**Kick-off memo: benchtop fraction collector, large volume**

University teaching labs run preparative chromatography columns overnight. A student now stays up to change the bottles. They need a benchtop fraction collector that cuts the column's outflow into measured portions and works alone until morning. We expect to sell 40 a year.

**What it must do**
- Fill 50 of the labs' own round-bottomed glass tubes, 50 x 270 mm, with up to 400 mL each.
- Collect any chosen volume from 50 to 400 mL, repeatable within 5 mL although column flow drifts by a tenth overnight.
- Change tubes within 8 s.
- Let students carry filled tubes away in loads under 4 kg.
- Keep dust off waiting tubes.
- Hold a filled glass column of 5 kg from a bar that can be set as high as 1,300 mm above the bench.

**Where it stands**
- Bench space is 750 mm wide and 900 mm deep. Between courses it goes under a shelf at 1,250 mm.
- Two people lift it: 50 kg at most, without tubes.
- The bench is wet with water-based buffers. No flammable solvents.
- If a tube is missing, a full 400 mL must stay out of the electrics, even with the drain blocked. The labs' drain hose is 12 x 16 mm.
- Students will reach in while it runs. Nothing may press on a trapped hand with more than 150 N.

**Connections**
- 100 V AC, 50 or 60 Hz, 100 W at most, through an IEC 60320 C14 inlet.
- Contacts for the lab's pump and chart marker, 125 V and 2 A each.

**Cost and making**

Parts and labour should stay under 500,000 yen. A sheet-metal and machining shop will build it. There is no money for moulds or dies, and its deburring tumbler takes nothing longer than 300 mm.

# The design

**Fifty tubes past one outlet**

Fifty full tubes hold 20 kg of liquid. A tube weighs 135 g, so five of them with 2.0 kg of liquid and about 0.7 kg of rack make 3.4 kg. Ten in a rack would be far over the 4 kg limit. I settle on ten racks of five.

Either the outlet travels or the tubes do. A travelling outlet needs a long hose: 0.8 m of 8 mm bore holds 40 mL, almost a whole smallest fraction. A single ring of 50 tubes at 64 mm pitch is 50 x 64 / π = 1,019 mm across its centres, too big for the bench. Two rings would fit, but they need a second outlet position and curved racks.

So the outlet stands still and straight racks circulate. There are two lanes of six places with five racks in each, and the empty places lie at opposite corners. Racks step lengthwise across the gap between lanes, one tube at a time. After the fifth tube both lanes shift sideways by up to 75.6 mm. The racks sweep only 444 x 639 mm.

Each rack is a stainless seat and top on four pillars, screwed to an acetal sole. The sole has a rib under each tube for something to push against.

**Two motors, four movers**

I need two step movers and two lane pushers. Four positioning drives would serve, but the cost aim rules them out. Each pair gets one induction gearmotor with a friction brake, and a rocker under the tray drives the opposite partner.

Each motor turns a 40 mm crank, whose roller runs in a slotted yoke. One turn is one push and return. The crank parks at dead centre, where a 10° error moves the yoke only 40 x (1 − cos 10°) = 0.6 mm. A cam and a microswitch are therefore enough, with no encoder. Crank, shaft, bearings and yoke are the same in both drives.

The 80 mm stroke suits both jobs. For the 64 mm step it leaves 16 mm in which a sprung finger rises behind the next rib. For the lane shift it lets the pusher rest 2.2 mm outside the tray wall, so the tray lifts out.

I assume a friction of 0.35 under the soles.
- **Step:** two racks and the guides need 28 N, and 28 N x 40 mm is 1.1 N·m. The 6 W motor gives 2.3 N·m through 75:1.
- **Lane shift:** five racks need 17 x 9.81 x 0.35 = 58 N. Two lanes and their guides need 140 N, or 5.6 N·m. The 25 W motor gives 8 N·m.

At 8 N·m the roller presses with 200 N at mid-stroke. It acts 37 mm from the farther bearing and the two bearings are 13 mm apart, so the nearer one carries about 570 N. A 6001 has a static rating above 2 kN. The key sees 8 N·m / 6 mm = 1,330 N on 10 x 1.5 mm, or 89 MPa.

A crank near dead centre can press almost without limit, and a hand may be in the way. The lane pushers are therefore driven through preloaded springs, two to a lane. They give way at 70 N and reach 96 N if the lane is held for the whole stroke. The crank then finishes its turn and a rack sensor stops the run. With both lanes held it needs about 7.7 N·m of its 8.

Sliders, crossheads and guides are milled acetal, which runs dry on 10 mm stainless rods. Pushers are folded 3 mm stainless.

**Mains under a wet tray**

The tray is one stainless channel, 1.2 mm thick, with its end walls welded in all round, so no open seam lies over the electrics. A 400 mL spill spread over 446 x 642 mm stands 1.4 mm deep, and the pusher windows start 7 mm up.

The finger slots have to go through the floor. Under each hangs a rim with two skirts, and below that a welded gutter with a 2° fall to the drain hose. If a tube is missing, the liquid lands on the rack's sole, runs off onto the tray and leaves by these slots; the parked slider is notched under the outlet to let it through. If the hose is blocked, the gutter holds about 0.34 L before an overflow pipe leads the rest through the base floor onto the bench.

The base is folded from 1.2 mm painted steel with spot-welded cross members. A 10 mm aluminium plate as its floor would add about 6.5 kg to a 50 kg allowance. At 40 a year with no dies, laser and press brake make the sheet-metal pieces. Tray, base, rockers, the measuring unit's sheets and the rack seats and tops are too long for the tumbler, so their blanks are brushed by hand before any folding.

**Measuring 50 to 400 mL**

Timing the flow would pass its drift of a tenth straight on: 40 mL in 400. I collect each portion in a glass vessel instead and empty it when the level reaches a mark. The vessel has a 47 mm bore with a 6 mm valve rod inside, so 1 mm of level is 1.7 mL and the range needs 205 mm. A light sensor slides 208 mm along an engraved bar.

A PTFE plug in a ground seat is the valve, and a 24 V solenoid lifts it 5 mm. The wetted block and holder are PTFE too. One thumb screw frees the vessel for washing.

The outlet is 96 mm from the post that carries the unit. A 12° swing would move it 20 mm and put its stream on the tube's rim, so the hanger knobs end in points that run in a keyway.

**Stand and covers**

Fixed posts tall enough for the column would not go under the shelf. Each post is a 20 mm tube with a 15 mm extension, locked by a thumb screw. A 14 mm crossbar joins them. Drawn out to a height of 1,500 mm, each extension keeps 106 mm inside its post. Two acrylic covers lie loose on a frame and lift off for unloading.

**Wiring, assembly and service**

Mains passes a fused inlet and a two-pole switch. A 24 V supply feeds logic, sensors and solenoid. One shielded cable joins base and measuring unit; only the sensor's lead flexes when the volume is set. The long leads in the base are held by saddles on walls and floor.

The base is welded and coated first. Gutters and both drives go in from above and the pushers from the sides, then comes the tray, and after it the front panel. That panel comes off first for service. Earth wires to tray and panel have service loops.

**Check against the brief**
- **Tubes and carried load:** met; 50 tubes, 3.4 kg a rack.
- **Volume range:** met by the sensor's travel. Repeatability within 5 mL: to be tested.
- **Tube change:** met at 50 Hz; one step and one shift take 2 x 3.43 = 6.9 s.
- **Unattended night:** not shown yet. The sequencer must count 50 portions, then keep the valve shut and stop the pump through its contact; that program is still to be written and run overnight.
- **Dust:** met; the waiting tubes are under the covers, and the outlet's opening is 70 mm wide. The next tube's mouth starts 64 − 23.5 = 40.5 mm from the outlet's axis, and the opening's edge lies at 35 mm. An 84 mm opening would bare 1.5 mm of that mouth.
- **Column:** bar height met, 1,488 mm. 50 N at mid-span bends the crossbar 0.5 mm; the column hangs about 90 mm in front of it, so the set screws' grip against 4.5 N·m of twist, the thumb screws' hold on the extensions under the column's weight and the sway of the raised stand are to be tested.
- **Bench space:** met; 660 mm over the side housings, 788 mm over the hose barbs.
- **Shelf:** met; 1,128 mm lowered.
- **Mass:** met by design weight, 45 kg without tubes; to be weighed.
- **Spill:** the volumes work out; blocked-hose overflow is to be tested with water. The barbs, 13 mm over their ridges, take the labs' 12 x 16 hose, and rubber feet keep the base floor 20 mm above the wet bench.
- **Trapped hand:** met by the lanes at 96 N. Missed by the step drive, which has no spring. It presses with 60 N at mid-stroke but can pass 150 N in the last 3 mm. A rack that jams there strains the finger and its pin in the same way. I left the spring out to keep the sliders simple, but students reach in here: before release this drive must get a preloaded spring that keeps the push under 150 N, and the run must stop when it gives way. Still to be worked out are its place between crank and fingers, a preload above the 28 N that a step needs, its force if a rack is held for the whole stroke, and what senses that it has given way. The model lacks this spring and its stop.
- **Supply:** met at 50 Hz, to be tested at 60 Hz; the larger motor draws 70 VA and the 24 V supply about 12 W. The inlet is a C14.
- **Contacts:** met; 125 V, fused at 2 A each.
- **Cost:** not costed; parts and shop hours must be priced against the 500,000 yen before release. Two plain motors, shared crank parts and die-free sheet serve it.

Other weak spots: the lane motor has little in hand when both lanes jam and its torque at 60 Hz is to be tested (if it stalls, it needs softer relief springs or a stronger gearmotor), the sensors see a rack but not a missing tube, and edge brushing is bench labour.

design.py (build123d, millimetres) builds the pieces and their assembly, and ends with product, the parts list, where each made piece names the folder of its shop programs. Its other words: bodies: what moves as one, the first standing still; joins: how the copies of a body hold; joints: a tree, each at 0 in the pose drawn; stops: copies that meet at the end of a range; loops: pins that close a linkage; followers: pushed along until they touch; springs: their two ends; cables: drawn only; order: each copy with the way it comes from, and how far; show: about six seconds of the product at work; carries: the load of its use; yearly: how many are made in a year; spec: the ratings, loads, sizes and flows of such a product; drives: what moves each axis; tools: tool points with their payload. Part 1 of 4:

FILE: design.py
"""Large-volume fraction collector: ten racks of five tubes travel round a tray, under a fixed metering outlet.

The origin is on the bench under the middle of the tray. Left and right, and front and rear, are the same
mechanism turned half round that point.
"""

import math

from build123d import *


# ---------------------------------------------------------------- tubes and racks
TUBE_D, TUBE_L, TUBE_WALL, TUBE_BEAD = 50, 270, 1.5, 3
TUBE_PITCH, TUBES = 64, 5
SOLE_W, PLACES = 73.6, 6
PASSING = 2  # between a crossing rack and the lane that has been pushed home
LANE = TUBE_PITCH * TUBES / 2  # middle of each lane
COLUMN = (SOLE_W * (PLACES - 1) + PASSING) / 2  # where racks cross from lane to lane
RACK_PITCH, SHIFT = 2 * COLUMN / (PLACES - 1), SOLE_W + PASSING
TUBE_Y = [(k - (TUBES - 1) / 2) * TUBE_PITCH for k in range(TUBES)]
SOLE_L, SOLE_H, SOLE_TAPER = 2 * LANE - 1, 14, (8, 20)
RIB_W, RIB_L, RIB_H, SOLE_WINDOW = 12, 70, 9, (38, 48)
SEAT_W, SEAT_L, SEAT_H, SEAT_T, SEAT_HOLE = 62, 318, 30, 0.8, 28
TOP_W, TOP_T, TOP_HOLE = 62, 1.5, 51.5
PILLAR_D, PILLAR_L = 6, 150
PILLARS = [(x, y) for x in (-24, 24) for y in (-1.5 * TUBE_PITCH, 1.5 * TUBE_PITCH)]
TUBE_Z = SOLE_H + SEAT_H + math.sqrt(TUBE_D**2 - SEAT_HOLE**2) / 2  # centre of the round bottom

# ---------------------------------------------------------------- base
HALF, FRONT, REAR = 245, -423, 347
FOOT_D, FOOT_H, DECK, RIM, SEAM = 30, 20, 156, 192, 153
SHEET, SKIN = 1.2, 1.2  # painted steel; stainless
NEST = 0.3  # a side, between folded pieces that go one inside the other: room for coat and bend
FLOOR, UNDER, EAVE = FOOT_H + SHEET, DECK - SKIN, RIM - SKIN
OVERHANG, REAR_SEAM, PANEL_LAP = 6, 168, 12  # the rear ledge drips clear of its panel, which goes up behind it
SEAM_GAP = 0.8  # the front panel ends under its ledge, and comes off with the tray in place
NOSE, TAIL, WALL = FRONT + SKIN + NEST, REAR - OVERHANG, HALF - SHEET
TRAY_X, TRAY_Y = COLUMN + SOLE_W / 2 + 1, 2 * LANE + 1
RETURN = 15  # flanges of chassis, cross members and housings
TAB_L, TAB_Z = 60, 127
FEET = [(x, y) for x in (-185, 185) for y in (FRONT + 40, REAR - 40)]
FRONT_SCREWS, REAR_SCREWS = [(-408, 55), (-408, 112), (-370, 101)], [(331, 55), (331, 112)]
FRONT_TAB_SCREW, REAR_TAB_SCREW = (-392, 137), (331, 137)
SILL, SILL_SCREW = 18, (130, 10)  # the flange by which a panel is screwed to the floor
SILL_SCREWS = [(x, y) for y in (NOSE + SILL_SCREW[1], TAIL - SILL_SCREW[1]) for x in (-SILL_SCREW[0], SILL_SCREW[0])]
TRAY_SCREWS = [(x, y) for x in (-236, 236) for y in (-60, 60)]
LOCK_Z = 169  # of the knobs in the side walls
LOCK_STUD = 22  # the knob's shoulder seats on the wall before its stud can bend wall or tray
SADDLE_Z, CLIP_EYE, FRONT_CLIPS = 106, 10, (-305, -97)  # cable saddles on the right wall
REAR_CLIP, MOTOR_CLIPS, SIGNAL_CLIPS = 82, [(82, -170), (82, -60)], [(195, 100), (105, 100), (-130, 141)]  # on both walls, and on the floor
WALL_CLIPS = [*[(1, y) for y in (*FRONT_CLIPS, REAR_CLIP)], (-1, REAR_CLIP)]
MEMBER_Y, MEMBER_TOP, MEMBER_EAR, MEMBER_NOTCH, MEMBER_WINDOW = 118, (48, 175), 62, 132, (192, 29, 104)
BEAM_W, BEAM_H, BEAM_FLANGE, BEAM_L = 72, 20, 12, 480
BEARER_X, BEARER_OUT, BEARER_TOP, BEARER_FLANGE = 100, 42, 140, 18
DIVIDER_T, DIVIDER_SCREWS = 6, (-120, 0, 120)
DIVIDER_SEAL, SEAL_SEAT = (6, 1.5), (9.2, 1.15)  # O-ring, and its recess: squeezed by 23%
HOUSING_OUT, HOUSING_W, HOUSING_H = 85, 106, 80
HOUSING_SCREWS = [(y, z) for y in (-45, 45) for z in (140, 174)]

# ---------------------------------------------------------------- crank drives
THROW, CRANK_Z = 40, 76
STROKE = 2 * THROW
SHAFT_D, COLLAR_D, FLAT = 12, 16, 5
JOURNAL_D, SLIP_D = SHAFT_D + 0.01, SHAFT_D - 0.03  # m5 under the bearings; the hubs slip on
BEARING_D, BEARING_W, SPACER_L = 28, 8, 5  # 6001
BEARING_SPAN = 2 * BEARING_W + SPACER_L
CRANK_T, COLLAR_L, HUB_R = 10, 3, 14
CRANK_AT = -BEARING_SPAN - COLLAR_L - CRANK_T
KEY, KEY_L, KEY_SEAT, KEYWAY = 4, 10, 2.5, 7.8  # DIN 6885 B, 4 x 4 in a shaft of 12: the whole flank bears, with 89 MPa at 8 N m
ROLLER_D, ROLLER_W, ROLLER_STUD = 16, 11, 6
CAM_AT, CAM_T, CAM_R, LOBE, CAM_PLAY = 3, 4, 15.5, 2.5, 0.1
COUPLING_AT, COUPLING_HUB = CAM_AT + CAM_T, 11  # each shaft ends in its hub; the 13 between them are for jaws and spider
SHAFT_END = COUPLING_AT + COUPLING_HUB
KEYS_AT = (CRANK_AT + KEY_L / 2, SHAFT_END - KEY_L / 2)
BRACKET_H, BRACKET_L, BRACKET_T, BRACKET_W = 100, 65, 4, 84  # box section 100 x 65 x 4
PILOT = 2  # so far the outer ring of a bearing stands in the bracket
BRACKET_IN, MOTOR_AT = BRACKET_T - PILOT, BRACKET_L - PILOT
BRACKET_HOLES = [(x, MOTOR_AT - BRACKET_L / 2 + z) for z in (-12, 12) for x in (-28, 28)]
DRIVER_HOLE, SWITCH_DRIVER_HOLE = 11, 4.5
FLANGE_D, FLANGE_T = 56, 5
FLANGE_SCREWS = [(23 * math.cos(math.radians(a)), 23 * math.sin(math.radians(a))) for a in (90, 210, 330)]
SWITCH_X, SWITCH_PITCH, SWITCH_T = 36, 9.5, 6.4
YOKE_AT, YOKE_T, YOKE_W, YOKE_ENDS, YOKE_SCREW, YOKE_SEAT = CRANK_AT - 13, 10, 46, (24, 138), 15, 5
# Gearmotors to the 60 and 80 mm frames; "offset" is the motor's axis above the output, and "park" the side on which the crank rests.
STEP_MOTOR = dict(square=60, circle=70, screw=4, offset=-10, shaft=8, keyed=False, boss=25, head=40, body=75, flange=7, coupling=(25, 34),
                  park=1, foot=FLOOR, yoke_screws=131)
SHIFT_MOTOR = dict(square=80, circle=94, screw=5, offset=15, shaft=10, keyed=True, boss=34, head=42.5, body=85, flange=8, coupling=(30, 35),
                   park=-1, foot=FLOOR + BEAM_H, yoke_screws=111)
MOTOR_SHAFT, MOTOR_BOSS = 32, 3

# ---------------------------------------------------------------- sliders, pushers and rockers
ROD_D, ROD_BORE = 10, 10.1
SLIDE_TOP, SLIDER_W, SLIDER_H, SLIDER_Y, GUIDE_X, GUIDE_Z = 140, 66, 36, (-12, 68), 20, 113
SLIDER_ARM, SLIDER_ARM_T, TROUGH_W, TROUGH_DEPTH, WEEP_D = 46, 18, 24, 7, 3
FINGER_T, FINGER_PIVOT, FINGER_Z, FINGER_REACH, FINGER_RISE, FINGER_STOP, PIVOT_PIN, PIVOT_PIN_END = 4, 48, 127, 34, 7, 8, 5, 8
SPRING_D, SPRING_WIRE, SPRING_L, SPRING_FREE, SPRING_COILS, SPRING_ARM, SPRING_SEAT = 7, 0.5, 18, 26, 10, 20, 1
SLOT_W, SLOT_Y, DRIP_RIM, SKIRT_H = 8, (-38, 84), 3, 16
SLIDER_NOTCH = 26  # deep, under the outlet when the slider is parked
GUTTER_W, GUTTER_L, GUTTER_H, GUTTER_Z, FALL = 80, 168, 43, 70, 2  # inside: 0.53 L; gutter and pipe fall so many degrees to the rear
GUTTER_Y = sum(SLIDER_Y) / 2
END_T, END_W, END_TOP, END_FOOT, GUTTER_STUD = 1.5, 86, 152, 20, (30, 12)
SPILL_D, SPILL_WALL, SPILL_AT, SPILL_Z, SPILL_HOLE = 20, 1, (24, -130), (14, 98), 26  # an overflow pipe, from the outlet and beside the finger slot: 80 mL/s before the gutter is full
PIPE_D, PIPE_WALL, PIPE_START, BARB_D, BARB_SOCKET = 12, 1, 0.3, 15, 6
PIPE_BORE = PIPE_D - 2 * PIPE_WALL
BARB_L, BARB_BODY, BARB_RIDGE_Z, BARB_ROOT, BARB_RIDGE = 30, 10, 22, 11.6, 13
HEAD_X, HEAD_W, HEAD_H, HEAD_TOP, PUSH_Y, PUSH_Z = (-32, 30), 50, 30, 134, 13, 125
GUIDE_T, GUIDE_L, GUIDE_H, GUIDE_SCREW, GUIDE_RECESS = 16, 80, 22, 32, 4
PUSHER_T, PUSHER_W, PUSHER_Z, PUSHER_EDGE, PUSHER_FLARE = 3, 68, 167.5, 8, (14, 26)
PUSHER_ROOM = 3  # between a pusher and all the sheet round it
PUSHER_NECK = 2 * (PUSH_Y + PUSHER_EDGE)
PUSHER_WEB = HALF + HOUSING_OUT - SHEET - PUSHER_ROOM - PUSHER_T
PUSHER_FACE = COLUMN + SOLE_W / 2 + STROKE - SHIFT  # at rest it is clear of the tray, which can then be lifted out
# Two springs carry the push to each lane, which takes 58 N at most. They give way at 70 N, and press with 96 N if the lane is held for the whole stroke.
# With both lanes held the crank needs 7.7 N m of its 8.
RELIEF_D, RELIEF_WIRE, RELIEF_L, RELIEF_FREE, RELIEF_COILS = 17.5, 1.3, 156, 360, 40
ROD_COLLAR_D, ROD_COLLAR_L = 20, 10  # DIN 705 A 10
COLLARS_AT = (HEAD_X[0] - THROW - ROD_COLLAR_L / 2, HEAD_X[1] - THROW + RELIEF_L + ROD_COLLAR_L / 2)
RELIEF_TRAVEL = STROKE + BEARER_X - GUIDE_T + COLLARS_AT[0] - ROD_COLLAR_L / 2  # until the near collars meet the inner guide
PUSH_ROD_L = 480
ROCKER_T, ROCKER_PIN, PIN_DEPTH, BUSH_D, BUSH_FLANGE, PIVOT_D, PIVOT_Z = 3, 6, 17, 16, 4, 12, 133
BUSH_L = BUSH_FLANGE + ROCKER_T
CLIP_Z = PIVOT_Z + 2 * BUSH_L + 0.2

# ---------------------------------------------------------------- stand
POST_X, POST_D, POST_WALL, POST_FOOT, POST_TOP = 275, 20, 2, 4, 1036
POST_BORE = 20.5  # of what slides on the tube as it is sold
GROOVE_W, GROOVE_DEPTH, GROOVE_Z, DOG = 3.7, 1, (574, 1013), (3.5, 2.5)  # the keyway for the hanger knobs, on the far side
STOP_PIN, STOP_PIN_L, STOP_PIN_Z = 4, 28, 475  # under the cover blocks
PLATE_T, PLATE_W, PLATE_TOP = 3, 150, 176
PLATE_SCREWS = [(y, z) for y in (-65, 65) for z in (40, 160)]
BLOCK_W, BLOCK_H, JAW_GAP, CAP_T = 70, 150, 9, 16
BLOCK_SCREWS = [(y, z) for y in (-22, 22) for z in (50, 142)]
CLAMP_KNOBS = [(y, z) for y in (-26, 26) for z in (27, 125)]
POST_COLLAR_D, POST_COLLAR_H, COLLAR_LIP, COLLAR_PLAY = 28, 13, 3, 0.3
THUMB_Z = POST_TOP - (POST_COLLAR_H + COLLAR_LIP) / 2
EXTENSION_D, EXTENSION_WALL, EXTENSION_L, STAND_H = 15, 1.5, 550, 1500
POST_HEAD_D, POST_HEAD_H, SPIGOT_L = 24, 23, 15
BAR_D, BAR_Z, BAR_X = 14, 1047, (-287, 298)
BOSS_X, CLAMP_TURN, STEM_D, STEM_Z = 28, -20, 10, 1063

# ---------------------------------------------------------------- dust covers
ARM_X, ARM_W, ARM_Z = (-65, 23), 36, (505, 538)  # the white blocks, from the post's axis
TIE_D, TIE_WALL, TIE_Z, TIE_SEAT, TIE_KNOB = 12, 1.5, 522, 22, -55
SUPPORT_X, SUPPORT_D, SUPPORT_Z, SUPPORT_L = 243, 10, 514, 580
COVER_W, COVER_Y, COVER_T, COVER_LIP, COVER_OPENING = 520, (8, 328), 3, 16, 70
COVER_Z = SUPPORT_Z + SUPPORT_D / 2
CROSS_D, CROSS_Y, CROSS_L, CROSS_FLAT, CROSS_SEAT, CROSS_SCREW_X = 8, 172, 516, 2, 8, 252
COVER_SCREW_Y, PEG_HOLE = 276, 6.5

# ---------------------------------------------------------------- volume unit, from the lower left corner of its face
UNIT_W, UNIT_H, UNIT_DEPTH, UNIT_T, UNIT_BACK_T, UNIT_Z = 203, 349, 68, 2, 1.5, 603
OUTLET_X, OUTLET_Y, VESSEL_X, SCALE_X = 105, -28, 80, 130
UNIT_AT = Vector(-COLUMN - OUTLET_X, TUBE_PITCH / 2 - OUTLET_Y, UNIT_Z)  # the outlet is over the first tube of the rear lane
HANGER_X, HANGER_Z, HANGER_D = -POST_X - UNIT_AT.X, (39, 313), 32
HANGER_HEAD, HANGER_NECK, HANGER_FOOT = 32, 16, (30, 5)
UNIT_SCREW_Y, UNIT_SCREW_Z = 18, (36, 159, 282)
STRIP_X, STRIP_W, STRIP_Z, STRIP_T = 175, 47, (8, 322), 1
BEHIND = -UNIT_T - STRIP_T
CONTROLS = dict(power=(262, 5.1), step=(226, 7.2), time=(174, 7.2), valve=(121, 3.1), run=(63, 6.2))  # height, hole
SOCKET_AT = (120, 328)
VESSEL_D, VESSEL_BORE, STEM_OD, PASSAGE = 50, 47, 14, 8
OUTLET_BLOCK_X, OUTLET_BLOCK_Z, OUTLET_FRONT, RISER_X, RISER_Z = (66, 144), (-3, 24), -44, 114, 47
STEM_Z0, PASSAGE_Z, NOZZLE_D, NOZZLE_L = 19.3, 6, 12, 6  # the stem is out of its socket within the valve's lift
GLAND_D, GLAND_DEPTH, STEM_CORD = 17.2, 3, 2  # for the O-ring 14 x 2
SEAL_LEAD, SEAL_LEAD_ANGLE, SEAL_EDGE_R = 1.2, 20, 0.3  # ISO 3601-2 lead-in, on the gland's mouth and the stem's end
SEAL_FLARE = SEAL_LEAD * math.tan(math.radians(SEAL_LEAD_ANGLE))
SEAT_Z, VESSEL_TOP, OVERFLOW_X, OVERFLOW_Z = (26, 33), 297, 39, (62, 285)
HOLDER_X, SCALE_HOLDER_X, HOLDER_Z, HOLDER_FRONT = (50, 110), (110.5, 144), (293, 310), -58
EAR_X, EAR_T, VESSEL_SCREW = 32, 6, (41, 302)  # behind the holder's left end
INLET_AT, LEAD_HOLE = (VESSEL_X + 13, OUTLET_Y - 8), (SOCKET_AT[0], -9)
LEAD_HOLE_D, VESSEL_PLAY = 12, 0.5
PASSAGE_PLUG_L, PLUG_COLLAR_D, PLUG_COLLAR_T, PLUG_SEAT_D = 16, 14, 3, 14.5  # the plug's collar seals on the floor of its counterbore
OUTLET_SCREWS, HOLDER_SCREWS = [(92, 13), (132, 13)], [(135, 302)]
SCALE_W, SCALE_T, SCALE_Y, SCALE_SEAT = 16, 4, -36, 9
RIDER_W, RIDER_H, RIDER_DEPTH, RIDER_Z, RIDER_PLATE_T, RIDER_SCREW, SENSOR_SCREW = 32, 38, 18, 188, 4, 12, 9
VALVE_ROD_D, VALVE_LIFT, PLUG_D, PLUG_TOP, PLUG_SEAT = 6, 5, 13, 53, 12
PLUG_PIN, PLUG_PIN_SEAT, PLUG_PIN_L, PLUG_PIN_Z = 2, 1.98, 12, 47
MM_PER_ML = 4000 / (math.pi * (VESSEL_BORE**2 - VALVE_ROD_D**2))
LIFT_Z, LIFT_SIZE, NECK_W, NECK_PLAY, ROD_HEAD = 312, 12, 4, 0.2, 4
HOOD_D, HOOD_L = 9, 2.5  # it ends 0.5 from the glass
SOLENOID_Y, SOLENOID_D, SOLENOID_L, SOLENOID_TOP, SOLENOID_SCREW = 28, 28, 52, 304, 9
LIFT_ENDS = (-9, SOLENOID_Y - OUTLET_Y + 7)
SOLENOID_MOUNT, MOUNT_W = [(VESSEL_X - 29, 270), (VESSEL_X + 29, 270)], 68  # a screw on either side of the glass
BRIDGE_D, BRIDGE_Z = 8, 84  # a glass rod ties the overflow tube to the body, just above its nipple
GLAND_AT = (16, 70)

# ---------------------------------------------------------------- electrics
BOARD_T, STANDOFF_L, BOARD_MARGIN = 1.6, 10, 5
BASE_BOARD, BASE_BOARD_AT, BASE_PROP_X = (190, 110), (-5, 195), 3  # two more screws prop it between the plugs
UNIT_BOARD, UNIT_BOARD_AT = (70, 90), (105, 150)
SUPPLY_AT, SUPPLY_SCREW, SUPPLY_RISE = (-10, 285), 27.5, 10  # like the board, it stands clear of the floor
SUPPLY_SCREWS = [(SUPPLY_AT[0] + side * SUPPLY_SCREW, SUPPLY_AT[1]) for side in (-1, 1)]
CAPACITORS = [(112, 10), (90, -370)]
EARTH_AT = [(140, 265), (160, 230), (200, -330), (-120, -375)]  # on the floor: from the inlet, and to rear panel, front panel and tray
REAR_EARTH_X, FRONT_EARTH, TRAY_EARTH = 160, (-390, 80), (-120, 176)
INLET_X, MAINS_SWITCH_X, CONTACTS_X, PANEL_Z, PANEL_SCREW = 120, 62, -80, 70, 20
LINK_AT = (245, 90)
EYE_Y, EYE_Z, EYE_STUD, EYE_EAR, EYE_BODY, EYE_WINDOW = 10, 178, 11, 3, (12, 12, 8), (16, 8)
TRIMMER_AT, TRIMMER_HOLE = (-10, -8), 6  # the level trimmer's screw, from the unit board's middle
# The keyed headers on the boards, from each board's middle.
BASE_HEADERS = dict(mains=(77, 38), supply=(56, 38), step_motor=(82, -8), shift_motor=(82, -32), dc=(28, 46), marker=(-80, 18), pump=(-80, -16), link=(-44, -30),
                    step_park=(-24, -48), shift_park=(-6, -48), left_rack=(14, -48), right_rack=(34, -48))
UNIT_HEADERS = dict(link=(-12, 39), solenoid=(-14, -39), sensor=(8, -39), power=(29, -28), step=(29, -15), time=(29, -1), valve=(29, 13), run=(29, 26))

# ---------------------------------------------------------------- screw threads, ISO 261 and ISO 273
PITCH = {2: 0.4, 3: 0.5, 4: 0.7, 5: 0.8, 6: 1, 8: 1.25, 10: 1.5}
CORE = {2: 1.6, 3: 2.5, 4: 3.3, 5: 4.2, 6: 5, 8: 6.8, 10: 8.5}
CLEAR = {2: 2.4, 3: 3.4, 4: 4.5, 5: 5.5, 6: 6.6, 8: 9}
CLINCH = {3: (4.2, 6.3, 1.5), 4: (5.4, 7.9, 2), 5: (6.4, 8.7, 2), 6: (8.7, 11, 4)}  # shank, body, height
STANDOFF_D = 4.2
LEAD_IN, DOWEL_GRIP, GROOVE_GRIP = 0.5, 0.03, 0.1
EDGE_BREAK = 0.3  # on cut edges that a hand or a tube meets

X, Y, Z = Vector(1, 0, 0), Vector(0, 1, 0), Vector(0, 0, 1)
SIDES = (-1, 1)
STANDING = (Align.CENTER, Align.CENTER, Align.MIN)


# ================================================================ features
def aim(point, way, across=None):
    """A place at the point, with its z along the way."""
    return Plane(point, x_dir=across, z_dir=way).location


def boss(points, way, d, length, mode=Mode.ADD):
    with Locations(*[aim(p, way) for p in points]):
        Cylinder(d / 2, length, align=STANDING, mode=mode)


def bore(points, way, d, depth):
    boss(points, way, d, depth, Mode.SUBTRACT)


def tap(points, way, d, depth):
    """A blind thread, drilled three pitches deeper."""
    bore(points, way, d, depth)
    bore(points, way, CORE[d], depth + 3 * PITCH[d])


def fit_bore(points, way, d, depth, blind=False):
    """A bore with a lead-in; under a blind one the drill goes deeper than the reamer."""
    bore(points, way, d, depth)
    if blind:
        bore(points, way, pilot(d), depth + 1)
    with Locations(*[aim(p, way) for p in points]):
        Cone(d / 2 + LEAD_IN, d / 2, LEAD_IN, align=STANDING, mode=Mode.SUBTRACT)


def pilot(d):
    """The drill that goes before a reamer."""
    step = 0.05 if d < 13 else 0.25
    return round(math.floor((d - 0.2) / step + 0.01) * step, 2)


def countersink(points, way, d, depth):
    """A through hole for an ISO 10642 head."""
    bore(points, way, CLEAR[d], depth)
    with Locations(*[aim(p, way) for p in points]):
        Cone(1.12 * d, 0, 1.12 * d, align=STANDING, mode=Mode.SUBTRACT)


def block(xs, ys, zs, mode=Mode.ADD):
    with Locations(tuple(sum(span) / 2 for span in (xs, ys, zs))):
        Box(*[abs(b - a) for a, b in (xs, ys, zs)], mode=mode)


def about(middle, size):
    return middle - size / 2, middle + size / 2


def window(points, way, across, w, h, depth, r=1.5):
    """A rectangular opening with round corners, w along across."""
    with BuildSketch(*[Plane(p, x_dir=across, z_dir=way) for p in points]) as opening:
        RectangleRounded(w, h, r) if 2 * r < h else SlotOverall(w, h)
    extrude(opening.sketch, depth, dir=way, mode=Mode.SUBTRACT)


def fold(axis, corners, t, span, r=None):
    """A folded strip along the axis. The corners lie on one face, the metal to their left; r is the inside radius."""
    r, points = r or t, [Vector(*c) for c in corners]
    ways = [(b - a).normalized() for a, b in zip(points, points[1:])]
    lefts = [Z.cross(w) for w in ways]
    others = [p + (m + n) * (t / (1 + m.dot(n))) for p, m, n in zip(points, lefts[:1] + lefts, lefts + lefts[-1:])]
    with BuildSketch() as section:
        Polygon(*points, *others[::-1], align=None)
        for k in range(1, len(points) - 1):
            outer, inner = (points[k], others[k]) if ways[k - 1].cross(ways[k]).Z > 0 else (others[k], points[k])
            fillet(section.vertices().sort_by_distance(inner)[0], r)
            fillet(section.vertices().sort_by_distance(outer)[0], r + t)
    plane, way = {"X": (Plane.YZ, X), "Y": (Plane.XZ, Y), "Z": (Plane.XY, Z)}[axis]
    extrude(Pos(way * span[0]) * (plane * section.sketch), span[1] - span[0], dir=way)


def spin(profile, at=(0, 0, 0)):
    """A body of revolution about an upright axis, from corners (radius, height)."""
    with BuildSketch(Plane(at, x_dir=X, z_dir=-Y)) as section:
        Polygon(*profile, align=None)
    revolve(section.sketch, Axis(at, Z))


def lever(r0, r1, reach):
    """The outline round a circle of r0 at the origin and one of r1 at x = reach."""
    sine = (r0 - r1) / reach
    cosine = math.sqrt(1 - sine**2)
    a, b = [(r0 * sine, s * r0 * cosine) for s in SIDES], [(reach + r1 * sine, s * r1 * cosine) for s in SIDES]
    with BuildSketch() as outline:
        with BuildLine():
            Line(a[0], b[0])
            ThreePointArc(b[0], (reach + math.copysign(r1, reach), 0), b[1])
            Line(b[1], a[1])
            ThreePointArc(a[1], (-math.copysign(r0, reach), 0), a[0])
        make_face()
    return outline.sketch


def wire(points, d):
    """A round rod through the points, with ball corners."""
    for a, b in zip(points, points[1:]):
        boss([a], Vector(b) - Vector(a), d, (Vector(b) - Vector(a)).length)
    with Locations(*points):
        Sphere(d * 0.54)


def board_screws(size, at=(0, 0)):
    """One at each corner of a circuit board, and one in each long edge of the base board."""
    xs = [s * (size[0] / 2 - BOARD_MARGIN) for s in SIDES] + [BASE_PROP_X] * (size == BASE_BOARD)
    return [(at[0] + x, at[1] + s * (size[1] / 2 - BOARD_MARGIN)) for x in xs for s in SIDES]


def motor_bolts(motor):
    half = motor["circle"] / math.sqrt(8)
    return [(i * half, j * half + motor["offset"]) for i in SIDES for j in SIDES]


def coupling_screws(motor):
    """Place along the shaft, and height of the flat that the screw bears on."""
    return [(COUPLING_AT + COUPLING_HUB / 2, FLAT), (COUPLING_AT + motor["coupling"][1] - COUPLING_HUB / 2, motor["shaft"] / 2 - 0.5)]


def pipe_length(side):
    """From a gutter's outlet to the rear panel."""
    return round(TAIL - (-side * GUTTER_Y + GUTTER_L / 2))


# ================================================================ frames of the sub-assemblies
TURNS = [Rot(0, 0, 0), Rot(0, 0, 180)]
STEP_DRIVE = aim((-COLUMN + SLIDER_ARM - YOKE_AT, FINGER_PIVOT, CRANK_Z), X, Y)
SHIFT_DRIVE = aim((0, -LANE - HEAD_W / 2 + YOKE_SEAT + YOKE_AT, CRANK_Z), -Y, X)
BEAM_Y = SHIFT_DRIVE.position.Y - MOTOR_AT + BRACKET_L / 2
DRIVES, MOTORS = [STEP_DRIVE, SHIFT_DRIVE], [STEP_MOTOR, SHIFT_MOTOR]
CRANKS = [drive * turn for drive, turn in zip(DRIVES, TURNS)]
SLIDERS = [turn * Pos(-COLUMN, THROW, SLIDE_TOP) for turn in TURNS]
GUTTERS = [Pos(side * COLUMN, -side * GUTTER_Y, FLOOR) for side in SIDES]
GUTTER_ENDS = [[gutter * turn * Pos(0, GUTTER_L / 2) for gutter in GUTTERS] for turn in TURNS]  # rear, front
CHANNELS = [end * Pos(0, 0, GUTTER_Z - FLOOR) * Rot(-FALL, 0, 0) for end in GUTTER_ENDS[0]]
PIPES = [channel * aim((0, PIPE_START, PIPE_BORE / 2), Y) for channel in CHANNELS]
BARBS = [pipe * Pos(0, 0, pipe_length(side) - BARB_SOCKET) for pipe, side in zip(PIPES, SIDES)]
SPILLS = [(channel * Pos(*SPILL_AT)).position for channel in CHANNELS]
HEADS = [turn * Pos(-THROW, -LANE, HEAD_TOP) for turn in TURNS]
SWING = math.degrees(math.atan(THROW / LANE))
RACKS = [turn * Pos(-COLUMN + k * RACK_PITCH, LANE, DECK) for turn in TURNS for k in range(PLACES - 1)]
UNIT = Pos(UNIT_AT)
RIDER = UNIT * Pos(SCALE_X, SCALE_Y, RIDER_Z)
BRACKET_SCREWS = [(drive * Pos(x, motor["foot"] - CRANK_Z, z)).position for drive, motor in zip(DRIVES, MOTORS) for x, z in BRACKET_HOLES]
GUTTER_STUDS = [(end * Pos(side * GUTTER_STUD[0], -GUTTER_STUD[1])).position for ends in GUTTER_ENDS for end in ends for side in SIDES]
EYES = [turn * aim((-WALL, EYE_Y, EYE_Z), X, Y) for turn in TURNS]
# The face that each earth lug lies on, with x along the lug.
EARTHS = [*[aim((*p, FLOOR), Z, way) for p, way in zip(EARTH_AT, (-X, Y, -Y, Y))], aim((REAR_EARTH_X, TAIL - SHEET, PANEL_Z), -Y, -Z),
          aim((WALL - NEST - SHEET, *FRONT_EARTH), -X, -Z), aim((TRAY_EARTH[0], -TRAY_Y - SKIN, TRAY_EARTH[1]), -Y, -Z)]


# ================================================================ base
def make_chassis():
    with BuildPart() as chassis:
        fold("Y", [(RETURN - HALF, EAVE), (-HALF, EAVE), (-HALF, FOOT_H), (HALF, FOOT_H), (HALF, EAVE), (HALF - RETURN, EAVE)], SHEET, (NOSE, TAIL))
        floor = [
            (CLINCH[6][0], FEET),
            (CLINCH[5][0], [(p.X, p.Y) for p in BRACKET_SCREWS[:4]]),
            (CLEAR[4], [(p.X, p.Y) for p in GUTTER_STUDS]),
            (CLEAR[8], [(0, 0)]),
            (STANDOFF_D, board_screws(BASE_BOARD, BASE_BOARD_AT)),
            (CLEAR[3], SUPPLY_SCREWS + MOTOR_CLIPS + SIGNAL_CLIPS + SILL_SCREWS),
            (SPILL_HOLE, [(p.X, p.Y) for p in SPILLS]),  # the room round each overflow pipe drains the floor
            (CLINCH[3][0], CAPACITORS),
            (4, EARTH_AT),
        ]
        for d, places in floor:
            bore([(x, y, FOOT_H) for x, y in places], Z, d, SHEET)
        window([(x, y, FOOT_H) for x in range(-36, 37, 12) for y in (-70, -350)], Z, Y, 50, 4, SHEET, 2)  # air inlets
        bore([(x, y, EAVE) for x, y in TRAY_SCREWS], -Z, CLINCH[3][0], SHEET)
        for side in SIDES:
            lane = side * LANE
            wall = [
                (CLEAR[3], FRONT_SCREWS + REAR_SCREWS + [FRONT_TAB_SCREW, REAR_TAB_SCREW] + [(lane + y, z) for y, z in HOUSING_SCREWS]),
                (CLEAR[4], [(lane + s * GUIDE_SCREW, PUSH_Z) for s in SIDES]),
                (CLEAR[6], BLOCK_SCREWS),
                (CLINCH[3][0], PLATE_SCREWS),
                (CLINCH[5][0], [(-lane, LOCK_Z)]),
                (CLEAR[3], [(y, SADDLE_Z) for on, y in WALL_CLIPS if on == side]),
                (3, [(s * EYE_STUD - side * EYE_Y, EYE_Z) for s in SIDES]),
            ]
            for d, places in wall:
                bore([(side * HALF, y, z) for y, z in places], -side * X, d, SHEET)
            top = PUSHER_Z + PUSHER_T / 2
            for width, foot in ((PUSHER_W, PUSH_Z + PUSHER_FLARE[0]), (PUSHER_NECK, PUSH_Z - PUSHER_EDGE)):
                window([(side * HALF, lane, (foot + top) / 2)], -side * X, Y, width + 2 * PUSHER_ROOM, top - foot + 2 * PUSHER_ROOM, SHEET)
        bore([(-HALF, *LINK_AT)], X, 12.2, SHEET)
    return chassis.part


def panel(depth, top, screws):
    """An end panel, its face on y = 0, with a flange inside each side wall and one on the floor."""
    t, half = SHEET, WALL - NEST
    fold("Z", [(-half, depth), (-half, 0), (half, 0), (half, depth)], t, (FLOOR + 2 * t, top))
    fold("X", [(0, top), (0, FLOOR), (SILL, FLOOR)], t, about(0, 2 * half - 4 * t))
    for side in SIDES:
        bore([(side * half, y, z) for y, z in screws], -side * X, CLINCH[3][0], t)
        bore([(side * SILL_SCREW[0], SILL_SCREW[1], FLOOR)], Z, CLINCH[3][0], t)


def make_front_panel():
    with BuildPart() as front:
        panel(TAB_L, SEAM - SEAM_GAP, [(y - NOSE, z) for y, z in FRONT_SCREWS + [FRONT_TAB_SCREW]])
        bore([(WALL - NEST, FRONT_EARTH[0] - NOSE, FRONT_EARTH[1])], -X, 4, SHEET)
    return front.part


def make_rear_panel():
    """Drawn from behind, so that its x runs to the left"""
    with BuildPart() as rear:
        panel(SILL, REAR_SEAM + PANEL_LAP, [(TAIL - y, z) for y, z in REAR_SCREWS + [REAR_TAB_SCREW]])
        window([(-INLET_X, 0, PANEL_Z)], Y, X, 28.5, 32.5, SHEET, 1)  # IEC 60320 C14 inlet with fuse drawer
        window([(-MAINS_SWITCH_X, 0, PANEL_Z)], Y, X, 19.2, 12.9, SHEET, 0.3)
        window([(-CONTACTS_X, 0, PANEL_Z)], Y, X, 30.5, 12.5, SHEET, 0.5)
        bore([(-x + s * PANEL_SCREW, 0, PANEL_Z) for x in (INLET_X, CONTACTS_X) for s in SIDES], Y, CLINCH[3][0], SHEET)
        bore([(-REAR_EARTH_X, 0, PANEL_Z)], Y, 4, SHEET)
        bore([(-barb.position.X, 0, round(barb.position.Z)) for barb in BARBS], Y, BARB_D + 2, SHEET)
        window([(x, 0, 130) for x in range(-24, 37, 12)], Y, Z, 30, 4, SHEET, 2)  # under the overhang, and over no live part
    return rear.part


def make_cross_member():
    """Carries the tray from wall to wall. The shift rocker swings in its notch, and the drain pipes pass over its low ends"""
    t, (inner, outer), (width, sill, head) = SHEET, MEMBER_TOP, MEMBER_WINDOW
    with BuildPart() as member:
        fold("X", [(0, MEMBER_EAR), (0, FLOOR), (RETURN, FLOOR)], t, about(0, 2 * WALL - 4 * t))
        fold("Z", [(-WALL, RETURN), (-WALL, 0), (WALL, 0), (WALL, RETURN)], t, (FLOOR + 2 * t, MEMBER_EAR))
        block(about(0, 2 * outer), (0, t), (MEMBER_EAR, MEMBER_NOTCH))
        for span in ((-outer, -inner), (inner, outer)):
            fold("X", [(RETURN, UNDER), (0, UNDER), (0, MEMBER_NOTCH)], t, span)
        window([(0, 0, (sill + head) / 2)], Y, X, width, head - sill, t, 8)
    return member.part


def make_drive_beam():
    """A hat section across the floor, under the lane shift's drive"""
    half, brim, top = BEAM_W / 2, BEAM_W / 2 + BEAM_FLANGE, FLOOR + BEAM_H
    with BuildPart() as beam:
        fold("X", [(brim, FLOOR + SHEET), (half, FLOOR + SHEET), (half, top), (-half, top), (-half, FLOOR + SHEET), (-brim, FLOOR + SHEET)], SHEET, about(0, BEAM_L))
        bore([p - Y * BEAM_Y for p in BRACKET_SCREWS[4:]], -Z, CLINCH[5][0], SHEET)
    return beam.part


def make_bearer():
    """Stands out from a cross member and carries an inner rod guide; the origin is under the middle of the lane"""
    t, web = SHEET, LANE - MEMBER_Y - SHEET
    with BuildPart() as bearer:
        fold("Z", [(0, -BEARER_OUT), (0, web), (-BEARER_FLANGE, web)], t, (FLOOR + 2 * t + 1, BEARER_TOP))
        fold("Y", [(-BEARER_FLANGE, FLOOR), (0, FLOOR), (0, BEARER_TOP)], t, (-BEARER_OUT, web - RETURN - 1))
        bore([(0, s * PUSH_Y, PUSH_Z) for s in SIDES], -X, ROD_D + 2, t)
        bore([(0, s * GUIDE_SCREW, PUSH_Z) for s in SIDES], -X, CLEAR[4], t)
    return bearer.part


def make_tray():
    """A channel, whose ends the two ledges close."""
    x, y, rim = TRAY_X, TRAY_Y, RIM - DECK
    with BuildPart() as tray:
        fold("Y", [(HALF, rim), (x, rim), (x, 0), (-x, 0), (-x, rim), (-HALF, rim)], SKIN, about(0, 2 * y))
        for side in SIDES:
            block((side * (x + 2 * SKIN), side * HALF), about(0, 2 * y + 4 * SKIN), (rim - SKIN, rim))
            window([(side * COLUMN, -side * sum(SLOT_Y) / 2, 0)], -Z, Y, SLOT_Y[1] - SLOT_Y[0], SLOT_W, SKIN, SLOT_W)
            window([(side * x, side * LANE, PUSHER_Z - DECK)], side * X, Y, PUSHER_W + 2 * PUSHER_ROOM, PUSHER_T + 2 * PUSHER_ROOM, SKIN)
            window([(side * x, -side * EYE_Y, EYE_Z - DECK)], side * X, Y, *EYE_WINDOW, SKIN)  # for a rack sensor's beam
        bore([(0, 0, 0)], -Z, CLEAR[4], SKIN)
        bore([(x, 0, 0) for x in DIVIDER_SCREWS[::2]], -Z, CLINCH[4][0], SKIN)
        bore([(*p, rim) for p in TRAY_SCREWS], -Z, CLEAR[3], SKIN)
    return tray.part


def make_drip_rim():
    """Hangs round a finger slot, so that a spill drops into the gutter and cannot creep along the tray's underside"""
    length = SLOT_Y[1] - SLOT_Y[0]
    with BuildPart() as rim:
        with BuildSketch():
            SlotOverall(length + 2 * DRIP_RIM, SLOT_W + 2 * DRIP_RIM, rotation=90)
            SlotOverall(length, SLOT_W, rotation=90, mode=Mode.SUBTRACT)
        extrude(amount=DRIP_RIM)
    return rim.part


def make_splash_skirt():
    """One hangs from each side of a drip rim into the slider's trough, so that no splash gets over the slider or the gutter's sides"""
    with BuildPart() as skirt:
        block(about(0, SKIN), about(0, SLOT_Y[1] - SLOT_Y[0] - SLOT_W), (-SKIRT_H, 0))
        fillet(skirt.edges().filter_by(Axis.X).group_by(Axis.Z)[0], 3)
    return skirt.part


def ledge(depth, seam, screw):
    """Closes the top between the tray and one end of the base, and turns down as the tray's end wall, welded all round; the origin is on its top outer edge."""
    t, out, flat = SKIN, HALF + NEST + SKIN, depth - 2 * SKIN
    fold("X", [(flat, 0), (0, 0), (0, seam - RIM)], t, about(0, 2 * out - 4 * t))
    fold("X", [(depth, UNDER - DRIP_RIM - RIM), (depth, 0), (2 * t, 0)], t, about(0, 2 * TRAY_X + 4 * t))
    fold("Y", [(out, TAB_Z - RIM), (out, 0), (-out, 0), (-out, TAB_Z - RIM)], t, (2 * t, min(flat, TAB_L)))
    for side in SIDES:
        bore([(side * out, screw[0], screw[1] - RIM)], -side * X, CLEAR[3], t)


def make_front_ledge():
    with BuildPart() as front:
        depth = -FRONT - TRAY_Y
        ledge(depth, SEAM, (FRONT_TAB_SCREW[0] - FRONT, FRONT_TAB_SCREW[1]))
        bore([(TRAY_EARTH[0], depth, TRAY_EARTH[1] - RIM)], -Y, 4, SKIN)
    return front.part


def make_rear_ledge():
    with BuildPart() as rear:
        ledge(REAR - TRAY_Y, REAR_SEAM, (REAR - REAR_TAB_SCREW[0], REAR_TAB_SCREW[1]))
    return rear.part


def make_side_housing():
    """Covers the outer end of a lane pusher; the origin is at the middle of its top edge, on the side wall."""
    t, out, half, low = SHEET, HOUSING_OUT, HOUSING_W / 2, -HOUSING_H
    with BuildPart() as housing:
        fold("Y", [(-2 * t, 0), (-out, 0), (-out, low)], t, about(0, HOUSING_W - 4 * t))
        fold("X", [(half, low), (half, 0), (-half, 0), (-half, low)], t, (2 * t - out, -2 * t))
        for side in SIDES:
            path = [(-out, side * half), (0, side * half), (0, side * (half - RETURN))]
            fold("Z", path[::-side], t, (low, -3 * t))
        bore([(0, y, z - RIM) for y, z in HOUSING_SCREWS], -X, CLINCH[3][0], t)
    return housing.part


def make_housing_floor():
    """Closes a side housing from below"""
    half, low = HOUSING_W / 2 - SHEET, -HOUSING_H
    with BuildPart() as floor:
        fold("X", [(-half, low + RETURN), (-half, low), (half, low), (half, low + RETURN)], SHEET, (2 * SHEET - HOUSING_OUT, -2 * SHEET))
    return floor.part


def make_divider():
    """Runs between the end ribs of the two lanes, and seals its own screw holes in the tray"""
    with BuildPart() as divider:
        with BuildSketch() as outline:
            Rectangle(2 * COLUMN - RIB_L - 2, TUBE_PITCH - RIB_W - 1.5)
            chamfer(outline.vertices(), 5)
        extrude(amount=DIVIDER_T)
        countersink([(x, 0, DIVIDER_T) for x in DIVIDER_SCREWS], -Z, 4, DIVIDER_T)
        bore([(x, 0, 0) for x in DIVIDER_SCREWS], Z, *SEAL_SEAT)
    return divider.part


# ================================================================ racks
def make_rack_sole():
    """Stands on five ribs, one under each tube, which the fingers push. Its tapered ends shove aside a rack that was set a little off its place"""
    x, y, (dx, dy) = SOLE_W / 2, SOLE_L / 2, SOLE_TAPER
    half = [(x - dx, -y), (x, dy - y), (x, y - dy), (x - dx, y)]
    with BuildPart() as sole:
        with BuildSketch(Plane.XY.offset(RIB_H)) as outline:
            Polygon(*half, *[(-a, -b) for a, b in half], align=None)
            fillet(outline.vertices(), 2)
            with GridLocations(0, TUBE_PITCH, 1, TUBES - 1):
                RectangleRounded(*SOLE_WINDOW, 8, mode=Mode.SUBTRACT)
        extrude(amount=SOLE_H - RIB_H)
        with BuildSketch():
            with GridLocations(0, TUBE_PITCH, 1, TUBES):
                RectangleRounded(RIB_L, RIB_W, 4)
        extrude(amount=RIB_H)
        countersink([(*p, RIB_H) for p in PILLARS], Z, 3, SOLE_H - RIB_H)
    return sole.part


def make_rack_seat():
    x, y, t = SEAT_W / 2, SEAT_L / 2, SEAT_T
    with BuildPart() as seat:
        fold("Y", [(x, 0), (x, SEAT_H), (-x, SEAT_H), (-x, 0)], t, about(0, SEAT_L - 4 * t))
        fold("X", [(y, 0), (y, SEAT_H), (-y, SEAT_H), (-y, 0)], t, about(0, SEAT_W - 4 * t))
        bore([(0, y, SEAT_H) for y in TUBE_Y], -Z, SEAT_HOLE, t)
        bore([(*p, SEAT_H) for p in PILLARS], -Z, PILLAR_D + 0.1, t)
    return seat.part


def make_rack_top():
    with BuildPart() as top:
        with BuildSketch():
            SlotCenterToCenter(TUBE_Y[-1] - TUBE_Y[0], TOP_W, rotation=90)
            with GridLocations(0, TUBE_PITCH, 1, TUBES):
                Circle(TOP_HOLE / 2, mode=Mode.SUBTRACT)
            with Locations(*PILLARS):
                Circle((PILLAR_D + 0.1) / 2, mode=Mode.SUBTRACT)
        extrude(amount=TOP_T)
    return top.part


def make_rack_pillar():
    with BuildPart() as pillar:
        Cylinder(PILLAR_D / 2, PILLAR_L, align=STANDING)
        tap([(0, 0, 0)], Z, 3, 7)
    return pillar.part


def make_tube():
    r, inside, top = TUBE_D / 2, TUBE_D / 2 - TUBE_WALL, TUBE_L - TUBE_D / 2 - TUBE_BEAD / 2
    with BuildPart() as tube:
        with BuildSketch(Plane.XZ):
            with BuildLine():
                RadiusArc((0, -r), (r, 0), -r)
                Line((r, 0), (r, top - TUBE_BEAD / 2))
                ThreePointArc((r, top - TUBE_BEAD / 2), (r, top + TUBE_BEAD / 2), (inside, top))
                Line((inside, top), (inside, 0))
                RadiusArc((inside, 0), (0, -inside), inside)
                Line((0, -inside), (0, -r))
            make_face()
        revolve(axis=Axis.Z)
    return tube.part


# ================================================================ crank drives: z along the shaft towards the motor, y up
def bracket(motor):
    """One box carries crankshaft and gearhead in line: a bearing's outer ring pilots in one wall, and the gearhead's boss in the other. The parking switch goes on either side."""
    low, t = motor["foot"] - CRANK_Z, BRACKET_T
    switch = [(i * SWITCH_X, j * SWITCH_PITCH / 2) for i in SIDES for j in SIDES]
    with BuildSketch(Plane.YZ) as section:
        with Locations((low + BRACKET_H / 2, MOTOR_AT - BRACKET_L / 2)):
            Rectangle(BRACKET_H, BRACKET_L)
            Rectangle(BRACKET_H - 2 * t, BRACKET_L - 2 * t, mode=Mode.SUBTRACT)
    extrude(section.sketch, BRACKET_W / 2, both=True)
    bore([(0, 0, -PILOT)], Z, BEARING_D - 4, t)
    fit_bore([(0, 0, -PILOT)], Z, BEARING_D + 0.03, PILOT)
    bore([(*p, -PILOT) for p in FLANGE_SCREWS], Z, CLINCH[4][0], t)
    bore([(*p, -PILOT) for p in switch], Z, 2, t)
    fit_bore([(0, 0, MOTOR_AT)], -Z, motor["boss"] + 0.06, t)
    bore([(*p, MOTOR_AT) for p in motor_bolts(motor)], -Z, CLINCH[motor["screw"]][0], t)
    bore([(*p, MOTOR_AT) for p in switch], -Z, SWITCH_DRIVER_HOLE, t)
    bore([(x, low, z) for x, z in BRACKET_HOLES], Y, CLEAR[5], t)
    bore([(x, low + BRACKET_H, z) for x, z in BRACKET_HOLES], -Y, DRIVER_HOLE, t)


def make_step_bracket():
    with BuildPart() as box:
        bracket(STEP_MOTOR)
    return box.part


def make_shift_bracket():
    with BuildPart() as box:
        bracket(SHIFT_MOTOR)
    return box.part


def make_bearing_housing():
    """The K7 seat takes two 6001 bearings; the lip and the bracket hold their outer rings."""
    seat, lip, body, flange, end = (BEARING_D - 0.01) / 2, BEARING_D / 2 - 2, BEARING_D / 2 + 4, FLANGE_D / 2, -BEARING_SPAN - 2
    face, back = -PILOT, -PILOT - FLANGE_T
    with BuildPart() as housing:
        spin([(lip, end), (body - 0.5, end), (body, end + 0.5), (body, back), (flange, back), (flange, face - 0.5), (flange - 0.5, face),
              (seat + 0.5, face), (seat, face - 0.5), (seat, -BEARING_SPAN), (lip, -BEARING_SPAN)])
        bore([(*p, face) for p in FLANGE_SCREWS], -Z, CLEAR[4], FLANGE_T)
    return housing.part


def make_crankshaft():
    """Both key seats are open at the shaft's ends, and run out beyond the square ends of their keys."""
    r, journal, collar, seat = SLIP_D / 2, JOURNAL_D / 2, COLLAR_D / 2, CRANK_AT + CRANK_T
    with BuildPart() as shaft:
        spin([(0, CRANK_AT), (r - 0.5, CRANK_AT), (r, CRANK_AT + 0.5), (r, seat), (collar, seat), (collar, -BEARING_SPAN), (journal, -BEARING_SPAN),
              (journal, -0.5), (r, 0), (r, SHAFT_END - 0.5), (r - 0.5, SHAFT_END), (0, SHAFT_END)])
        block((FLAT, r), (-r, r), (0, SHAFT_END), Mode.SUBTRACT)
        window([(-collar, 0, z) for z in (CRANK_AT, SHAFT_END)], X, Z, 2 * KEY_L + KEY, KEY, collar - SHAFT_D / 2 + KEY_SEAT, KEY)
    return shaft.part


def make_bearing_spacer():
    inside, outside = SHAFT_D / 2 + 0.05, COLLAR_D / 2 - 0.25
    with BuildPart() as spacer:
        spin([(inside, 0.3), (inside + 0.3, 0), (outside, 0), (outside, SPACER_L), (inside, SPACER_L)])
    return spacer.part

def make_crank():
    with BuildPart() as crank:
        extrude(lever(HUB_R, 9, -THROW), CRANK_T, dir=Z)
        fit_bore([(0, 0, CRANK_T)], -Z, SHAFT_D, CRANK_T)
        fit_bore([(-THROW, 0, 0)], Z, ROLLER_STUD + 0.03, CRANK_T)
        block((0, KEYWAY), about(0, KEY), (0, CRANK_T), Mode.SUBTRACT)
        bore([(HUB_R, 0, CRANK_T / 2)], -X, 4, HUB_R)
    return crank.part


def make_cam():
    """Its lobe trips the parking switch 30 degrees before dead centre, which the motor's overrun of some six turns takes up. The shaft's flat drives it, and it lies between the inner rings and the coupling."""
    with BuildPart() as cam:
        extrude(Pos(0, 0, CAM_AT) * lever(CAM_R, 8, 8 - CAM_R - LOBE), CAM_T, dir=Z)
        Cylinder(COLLAR_D / 2, CAM_AT, align=STANDING)
        with BuildSketch():
            Circle((SHAFT_D + CAM_PLAY) / 2)
            with Locations((FLAT + CAM_PLAY, 0)):
                Rectangle(SHAFT_D, SHAFT_D, align=(Align.MIN, Align.CENTER), mode=Mode.SUBTRACT)
        extrude(amount=CAM_AT + CAM_T, mode=Mode.SUBTRACT)
    return cam.part


def make_yoke():
    """The origin is at the middle of the slot, on the face that lies against the slider (upper holes) or the crosshead (lower holes)."""
    screws = [(s * YOKE_SCREW, motor["yoke_screws"] - CRANK_Z, YOKE_T) for motor in MOTORS for s in SIDES]
    with BuildPart() as yoke:
        with BuildSketch():
            with Locations((0, sum(YOKE_ENDS) / 2 - CRANK_Z)):
                RectangleRounded(YOKE_W, YOKE_ENDS[1] - YOKE_ENDS[0], 4)
            SlotCenterToCenter(2 * THROW + 1, ROLLER_D + 0.1, rotation=90, mode=Mode.SUBTRACT)
        extrude(amount=YOKE_T)
        bore(screws, -Z, CLEAR[4], YOKE_T)
        bore(screws, -Z, 8, 4)
    return yoke.part


# ================================================================ tube step
def make_gutter():
    """Goes up on both sides of the slider and catches what runs through the finger slot. The origin is on its floor at the outlet; its ends stand upright once it is set to its fall."""
    x, lean, length = GUTTER_W / 2, math.tan(math.radians(FALL)), GUTTER_L / math.cos(math.radians(FALL))
    with BuildPart() as gutter:
        fold("Y", [(x, GUTTER_H), (x, 0), (-x, 0), (-x, GUTTER_H)], SKIN, (-length - 5, 5))
        with BuildSketch(Plane.YZ):
            Polygon(*[(y - lean * z, z) for y, z in ((-length, -5), (0, -5), (0, GUTTER_H + 5), (-length, GUTTER_H + 5))], align=None)
        extrude(amount=GUTTER_W, both=True, mode=Mode.INTERSECT)
        bore([(*SPILL_AT, 0)], -Z, SPILL_D + 0.3, SKIN)
    return gutter.part


def gutter_end():
    """Closes a gutter up to the tray, welded all round, and carries it and the two guide rods; the origin is on the floor, under its inner face."""
    fold("X", [(-END_FOOT, 0), (END_T, 0), (END_T, END_TOP - FLOOR)], END_T, about(0, END_W))
    bore([(s * GUIDE_X, 0, GUIDE_Z - FLOOR) for s in SIDES], Y, CLEAR[5], END_T)
    bore([(s * GUTTER_STUD[0], -GUTTER_STUD[1], 0) for s in SIDES], Z, 4, END_T)


def make_gutter_end():
    with BuildPart() as end:
        gutter_end()
    return end.part


def make_gutter_outlet():
    """The pipe's bore is level with the gutter's floor, so that nothing stays behind."""
    with BuildPart() as end:
        gutter_end()
        bore([(0, 0, GUTTER_Z + PIPE_BORE / 2 - FLOOR)], Y, PIPE_D + 0.2, END_T)
    return end.part


def round_stock(d, length, wall=None):
    """A sawn length of bar or tube, standing on z = 0."""
    with BuildSketch() as section:
        Circle(d / 2)
        if wall:
            Circle(d / 2 - wall, mode=Mode.SUBTRACT)
    extrude(section.sketch, length)


def make_left_drain_pipe():
    with BuildPart() as pipe:
        round_stock(PIPE_D, pipe_length(-1), PIPE_WALL)
    return pipe.part


def make_right_drain_pipe():
    with BuildPart() as pipe:
        round_stock(PIPE_D, pipe_length(1), PIPE_WALL)
    return pipe.part


def make_overflow_pipe():
    """Stands in a gutter, 15 below its sides, and goes out through the floor: with a blocked hose a spill runs onto the bench, and not into the base."""
    with BuildPart() as pipe:
        round_stock(SPILL_D, SPILL_Z[1] - SPILL_Z[0], SPILL_WALL)
    return pipe.part


def make_hose_barb():
    """Takes the 12 x 16 drain hose."""
    inside, socket, body, root, ridge = PIPE_D / 2 - PIPE_WALL, PIPE_D / 2 + 0.05, BARB_D / 2, BARB_ROOT / 2, BARB_RIDGE / 2
    with BuildPart() as barb:
        spin([(socket, 0.3), (socket + 0.3, 0), (body, 0), (body, BARB_BODY), (root, BARB_BODY), (root, BARB_RIDGE_Z), (ridge, BARB_RIDGE_Z), (ridge, BARB_RIDGE_Z + 2),
              (root, BARB_L), (inside, BARB_L), (inside, BARB_SOCKET), (socket, BARB_SOCKET)])
    return barb.part


def make_guide_rod():
    with BuildPart() as rod:
        round_stock(ROD_D, GUTTER_L)
        chamfer(rod.edges().filter_by(GeomType.CIRCLE), 0.5)
        tap([(0, 0, 0)], Z, 5, 11)
        tap([(0, 0, GUTTER_L)], -Z, 5, 11)
    return rod.part


def make_slider():
    """The outlet's stream falls through its notch, and drips run off the ends of its trough, both into the gutter; the arm reaches over the gutter's side to the yoke. The origin is on its top face, abreast of the rocker pin."""
    half, pivot, spring = SLIDER_W / 2, FINGER_Z - SLIDE_TOP, [(0, FINGER_PIVOT - SPRING_ARM, 0)]
    with BuildPart() as slider:
        with BuildSketch():
            with Locations(((SLIDER_ARM - half) / 2, GUTTER_Y)):
                RectangleRounded(SLIDER_ARM + half, SLIDER_Y[1] - SLIDER_Y[0], 2)
        extrude(amount=-SLIDER_H)
        block((half, SLIDER_ARM), SLIDER_Y, (-SLIDER_H, -SLIDER_ARM_T), Mode.SUBTRACT)
        block(about(0, TROUGH_W), SLIDER_Y, (-TROUGH_DEPTH, 0), Mode.SUBTRACT)
        window([(0, SLIDER_Y[0], 0)], -Z, Y, 2 * SLIDER_NOTCH, TROUGH_W, SLIDER_H, TROUGH_W)
        block(about(0, FINGER_T + 0.4), SLIDER_Y, (pivot - FINGER_STOP, 0), Mode.SUBTRACT)
        fit_bore([(s * GUIDE_X, SLIDER_Y[1], GUIDE_Z - SLIDE_TOP) for s in SIDES], -Y, ROD_BORE, SLIDER_Y[1] - SLIDER_Y[0])
        bore(spring, -Z, SPRING_D + 0.5, SPRING_L - SPRING_SEAT - pivot)
        bore(spring, -Z, WEEP_D, SLIDER_H)
        fit_bore([(-half, FINGER_PIVOT, pivot)], X, PIVOT_PIN, half + PIVOT_PIN_END + 1, blind=True)  # the pin stands out, to be pulled
        fit_bore([(COLUMN - LANE, 0, 0)], -Z, ROCKER_PIN, PIN_DEPTH, blind=True)
        tap([(SLIDER_ARM, FINGER_PIVOT + s * YOKE_SCREW, STEP_MOTOR["yoke_screws"] - SLIDE_TOP) for s in SIDES], -X, 4, 16)
    return slider.part


def make_finger():
    """A pawl about its origin: the upright face pushes a rib, the tail takes that load, and the ramp folds it on the way back."""
    face, tip = -FINGER_REACH, DECK + FINGER_RISE - FINGER_Z
    with BuildPart() as finger:
        with BuildSketch(Plane.YZ) as outline:
            Polygon((face, tip), (face, 10), (face + 6, SPRING_SEAT), (-12, SPRING_SEAT), (-5, -6), (4, -6), (7, -FINGER_STOP), (16, -FINGER_STOP), (16, -1),
                    (face + 20, tip - 10), (face + 2, tip), align=None)
            fillet(outline.vertices(), 0.5)
            Circle((PIVOT_PIN + 0.1) / 2, mode=Mode.SUBTRACT)
        extrude(amount=FINGER_T / 2, both=True)
    return finger.part


def make_finger_spring():
    with BuildPart() as spring:
        round_stock(SPRING_D, SPRING_L, SPRING_WIRE)
    return spring.part


# ================================================================ lane shift and rockers
def make_crosshead():
    """Lies on the push rods between their collars and the relief springs; the yoke is let into its side. The origin is on its top face, at the rocker pin."""
    seat = YOKE_SEAT - HEAD_W / 2
    with BuildPart() as head:
        with BuildSketch():
            with Locations((sum(HEAD_X) / 2, 0)):
                RectangleRounded(HEAD_X[1] - HEAD_X[0], HEAD_W, 2)
        extrude(amount=-HEAD_H)
        block(about(0, YOKE_W + 0.1), (-HEAD_W / 2, seat), (-HEAD_H, 0), Mode.SUBTRACT)
        fit_bore([(HEAD_X[0], s * PUSH_Y, PUSH_Z - HEAD_TOP) for s in SIDES], X, ROD_BORE, HEAD_X[1] - HEAD_X[0])
        fit_bore([(0, 0, 0)], -Z, ROCKER_PIN, PIN_DEPTH, blind=True)
        tap([(s * YOKE_SCREW, seat, SHIFT_MOTOR["yoke_screws"] - HEAD_TOP) for s in SIDES], Y, 4, 16)
    return head.part


def make_relief_spring():
    with BuildPart() as spring:
        round_stock(RELIEF_D, RELIEF_L, RELIEF_WIRE)
    return spring.part


def make_push_rod():
    with BuildPart() as rod:
        round_stock(ROD_D, PUSH_ROD_L)
        chamfer(rod.edges().filter_by(GeomType.CIRCLE), 0.5)
        tap([(0, 0, 0)], Z, 4, 11)
    return rod.part


def make_rod_guide():
    """The pusher's neck runs into the recess at the end of its stroke."""
    with BuildPart() as guide:
        with BuildSketch():
            RectangleRounded(GUIDE_L, GUIDE_H, 3)
        extrude(amount=GUIDE_T)
        block(about(0, PUSHER_NECK + 2 * PUSHER_ROOM), about(0, GUIDE_H), (0, GUIDE_RECESS), Mode.SUBTRACT)
        fit_bore([(s * PUSH_Y, 0, GUIDE_RECESS) for s in SIDES], Z, ROD_BORE, GUIDE_T)
        bore([(s * GUIDE_SCREW, 0, 0) for s in SIDES], Z, 4, GUIDE_T)
    return guide.part


def make_pusher():
    """Turns up and back from the ends of the rods, and pushes the rack's sole with its edge; the origin is between the rod ends."""
    t, reach, top = PUSHER_T, PUSHER_WEB - PUSHER_FACE, PUSHER_Z + PUSHER_T / 2 - PUSH_Z
    half, neck, (low, high) = PUSHER_W / 2, PUSHER_NECK / 2, PUSHER_FLARE
    with BuildPart() as pusher:
        fold("Y", [(reach, top), (-t, top), (-t, high)], t, (-half, half))
        chamfer(pusher.edges().filter_by(Axis.Z).group_by(Axis.X)[-1], 4)
        with BuildSketch(Plane.YZ):
            Polygon((-half, high), (-neck, low), (-neck, -PUSHER_EDGE), (neck, -PUSHER_EDGE), (neck, low), (half, high), align=None)
        extrude(amount=-t)
        countersink([(-t, s * PUSH_Y, 0) for s in SIDES], X, 4, t)
    return pusher.part


def make_rocker():
    """The pins run greased in its slots."""
    far = math.hypot(LANE, THROW)
    with BuildPart() as rocker:
        with BuildSketch():
            add([lever(16, 9, side * (far + 1)) for side in SIDES])
            Circle(BUSH_D / 2, mode=Mode.SUBTRACT)
            with GridLocations(LANE + far, 0, 2, 1):
                SlotCenterToCenter(far - LANE + 2, ROCKER_PIN + 0.25, mode=Mode.SUBTRACT)
        extrude(amount=ROCKER_T)
    return rocker.part
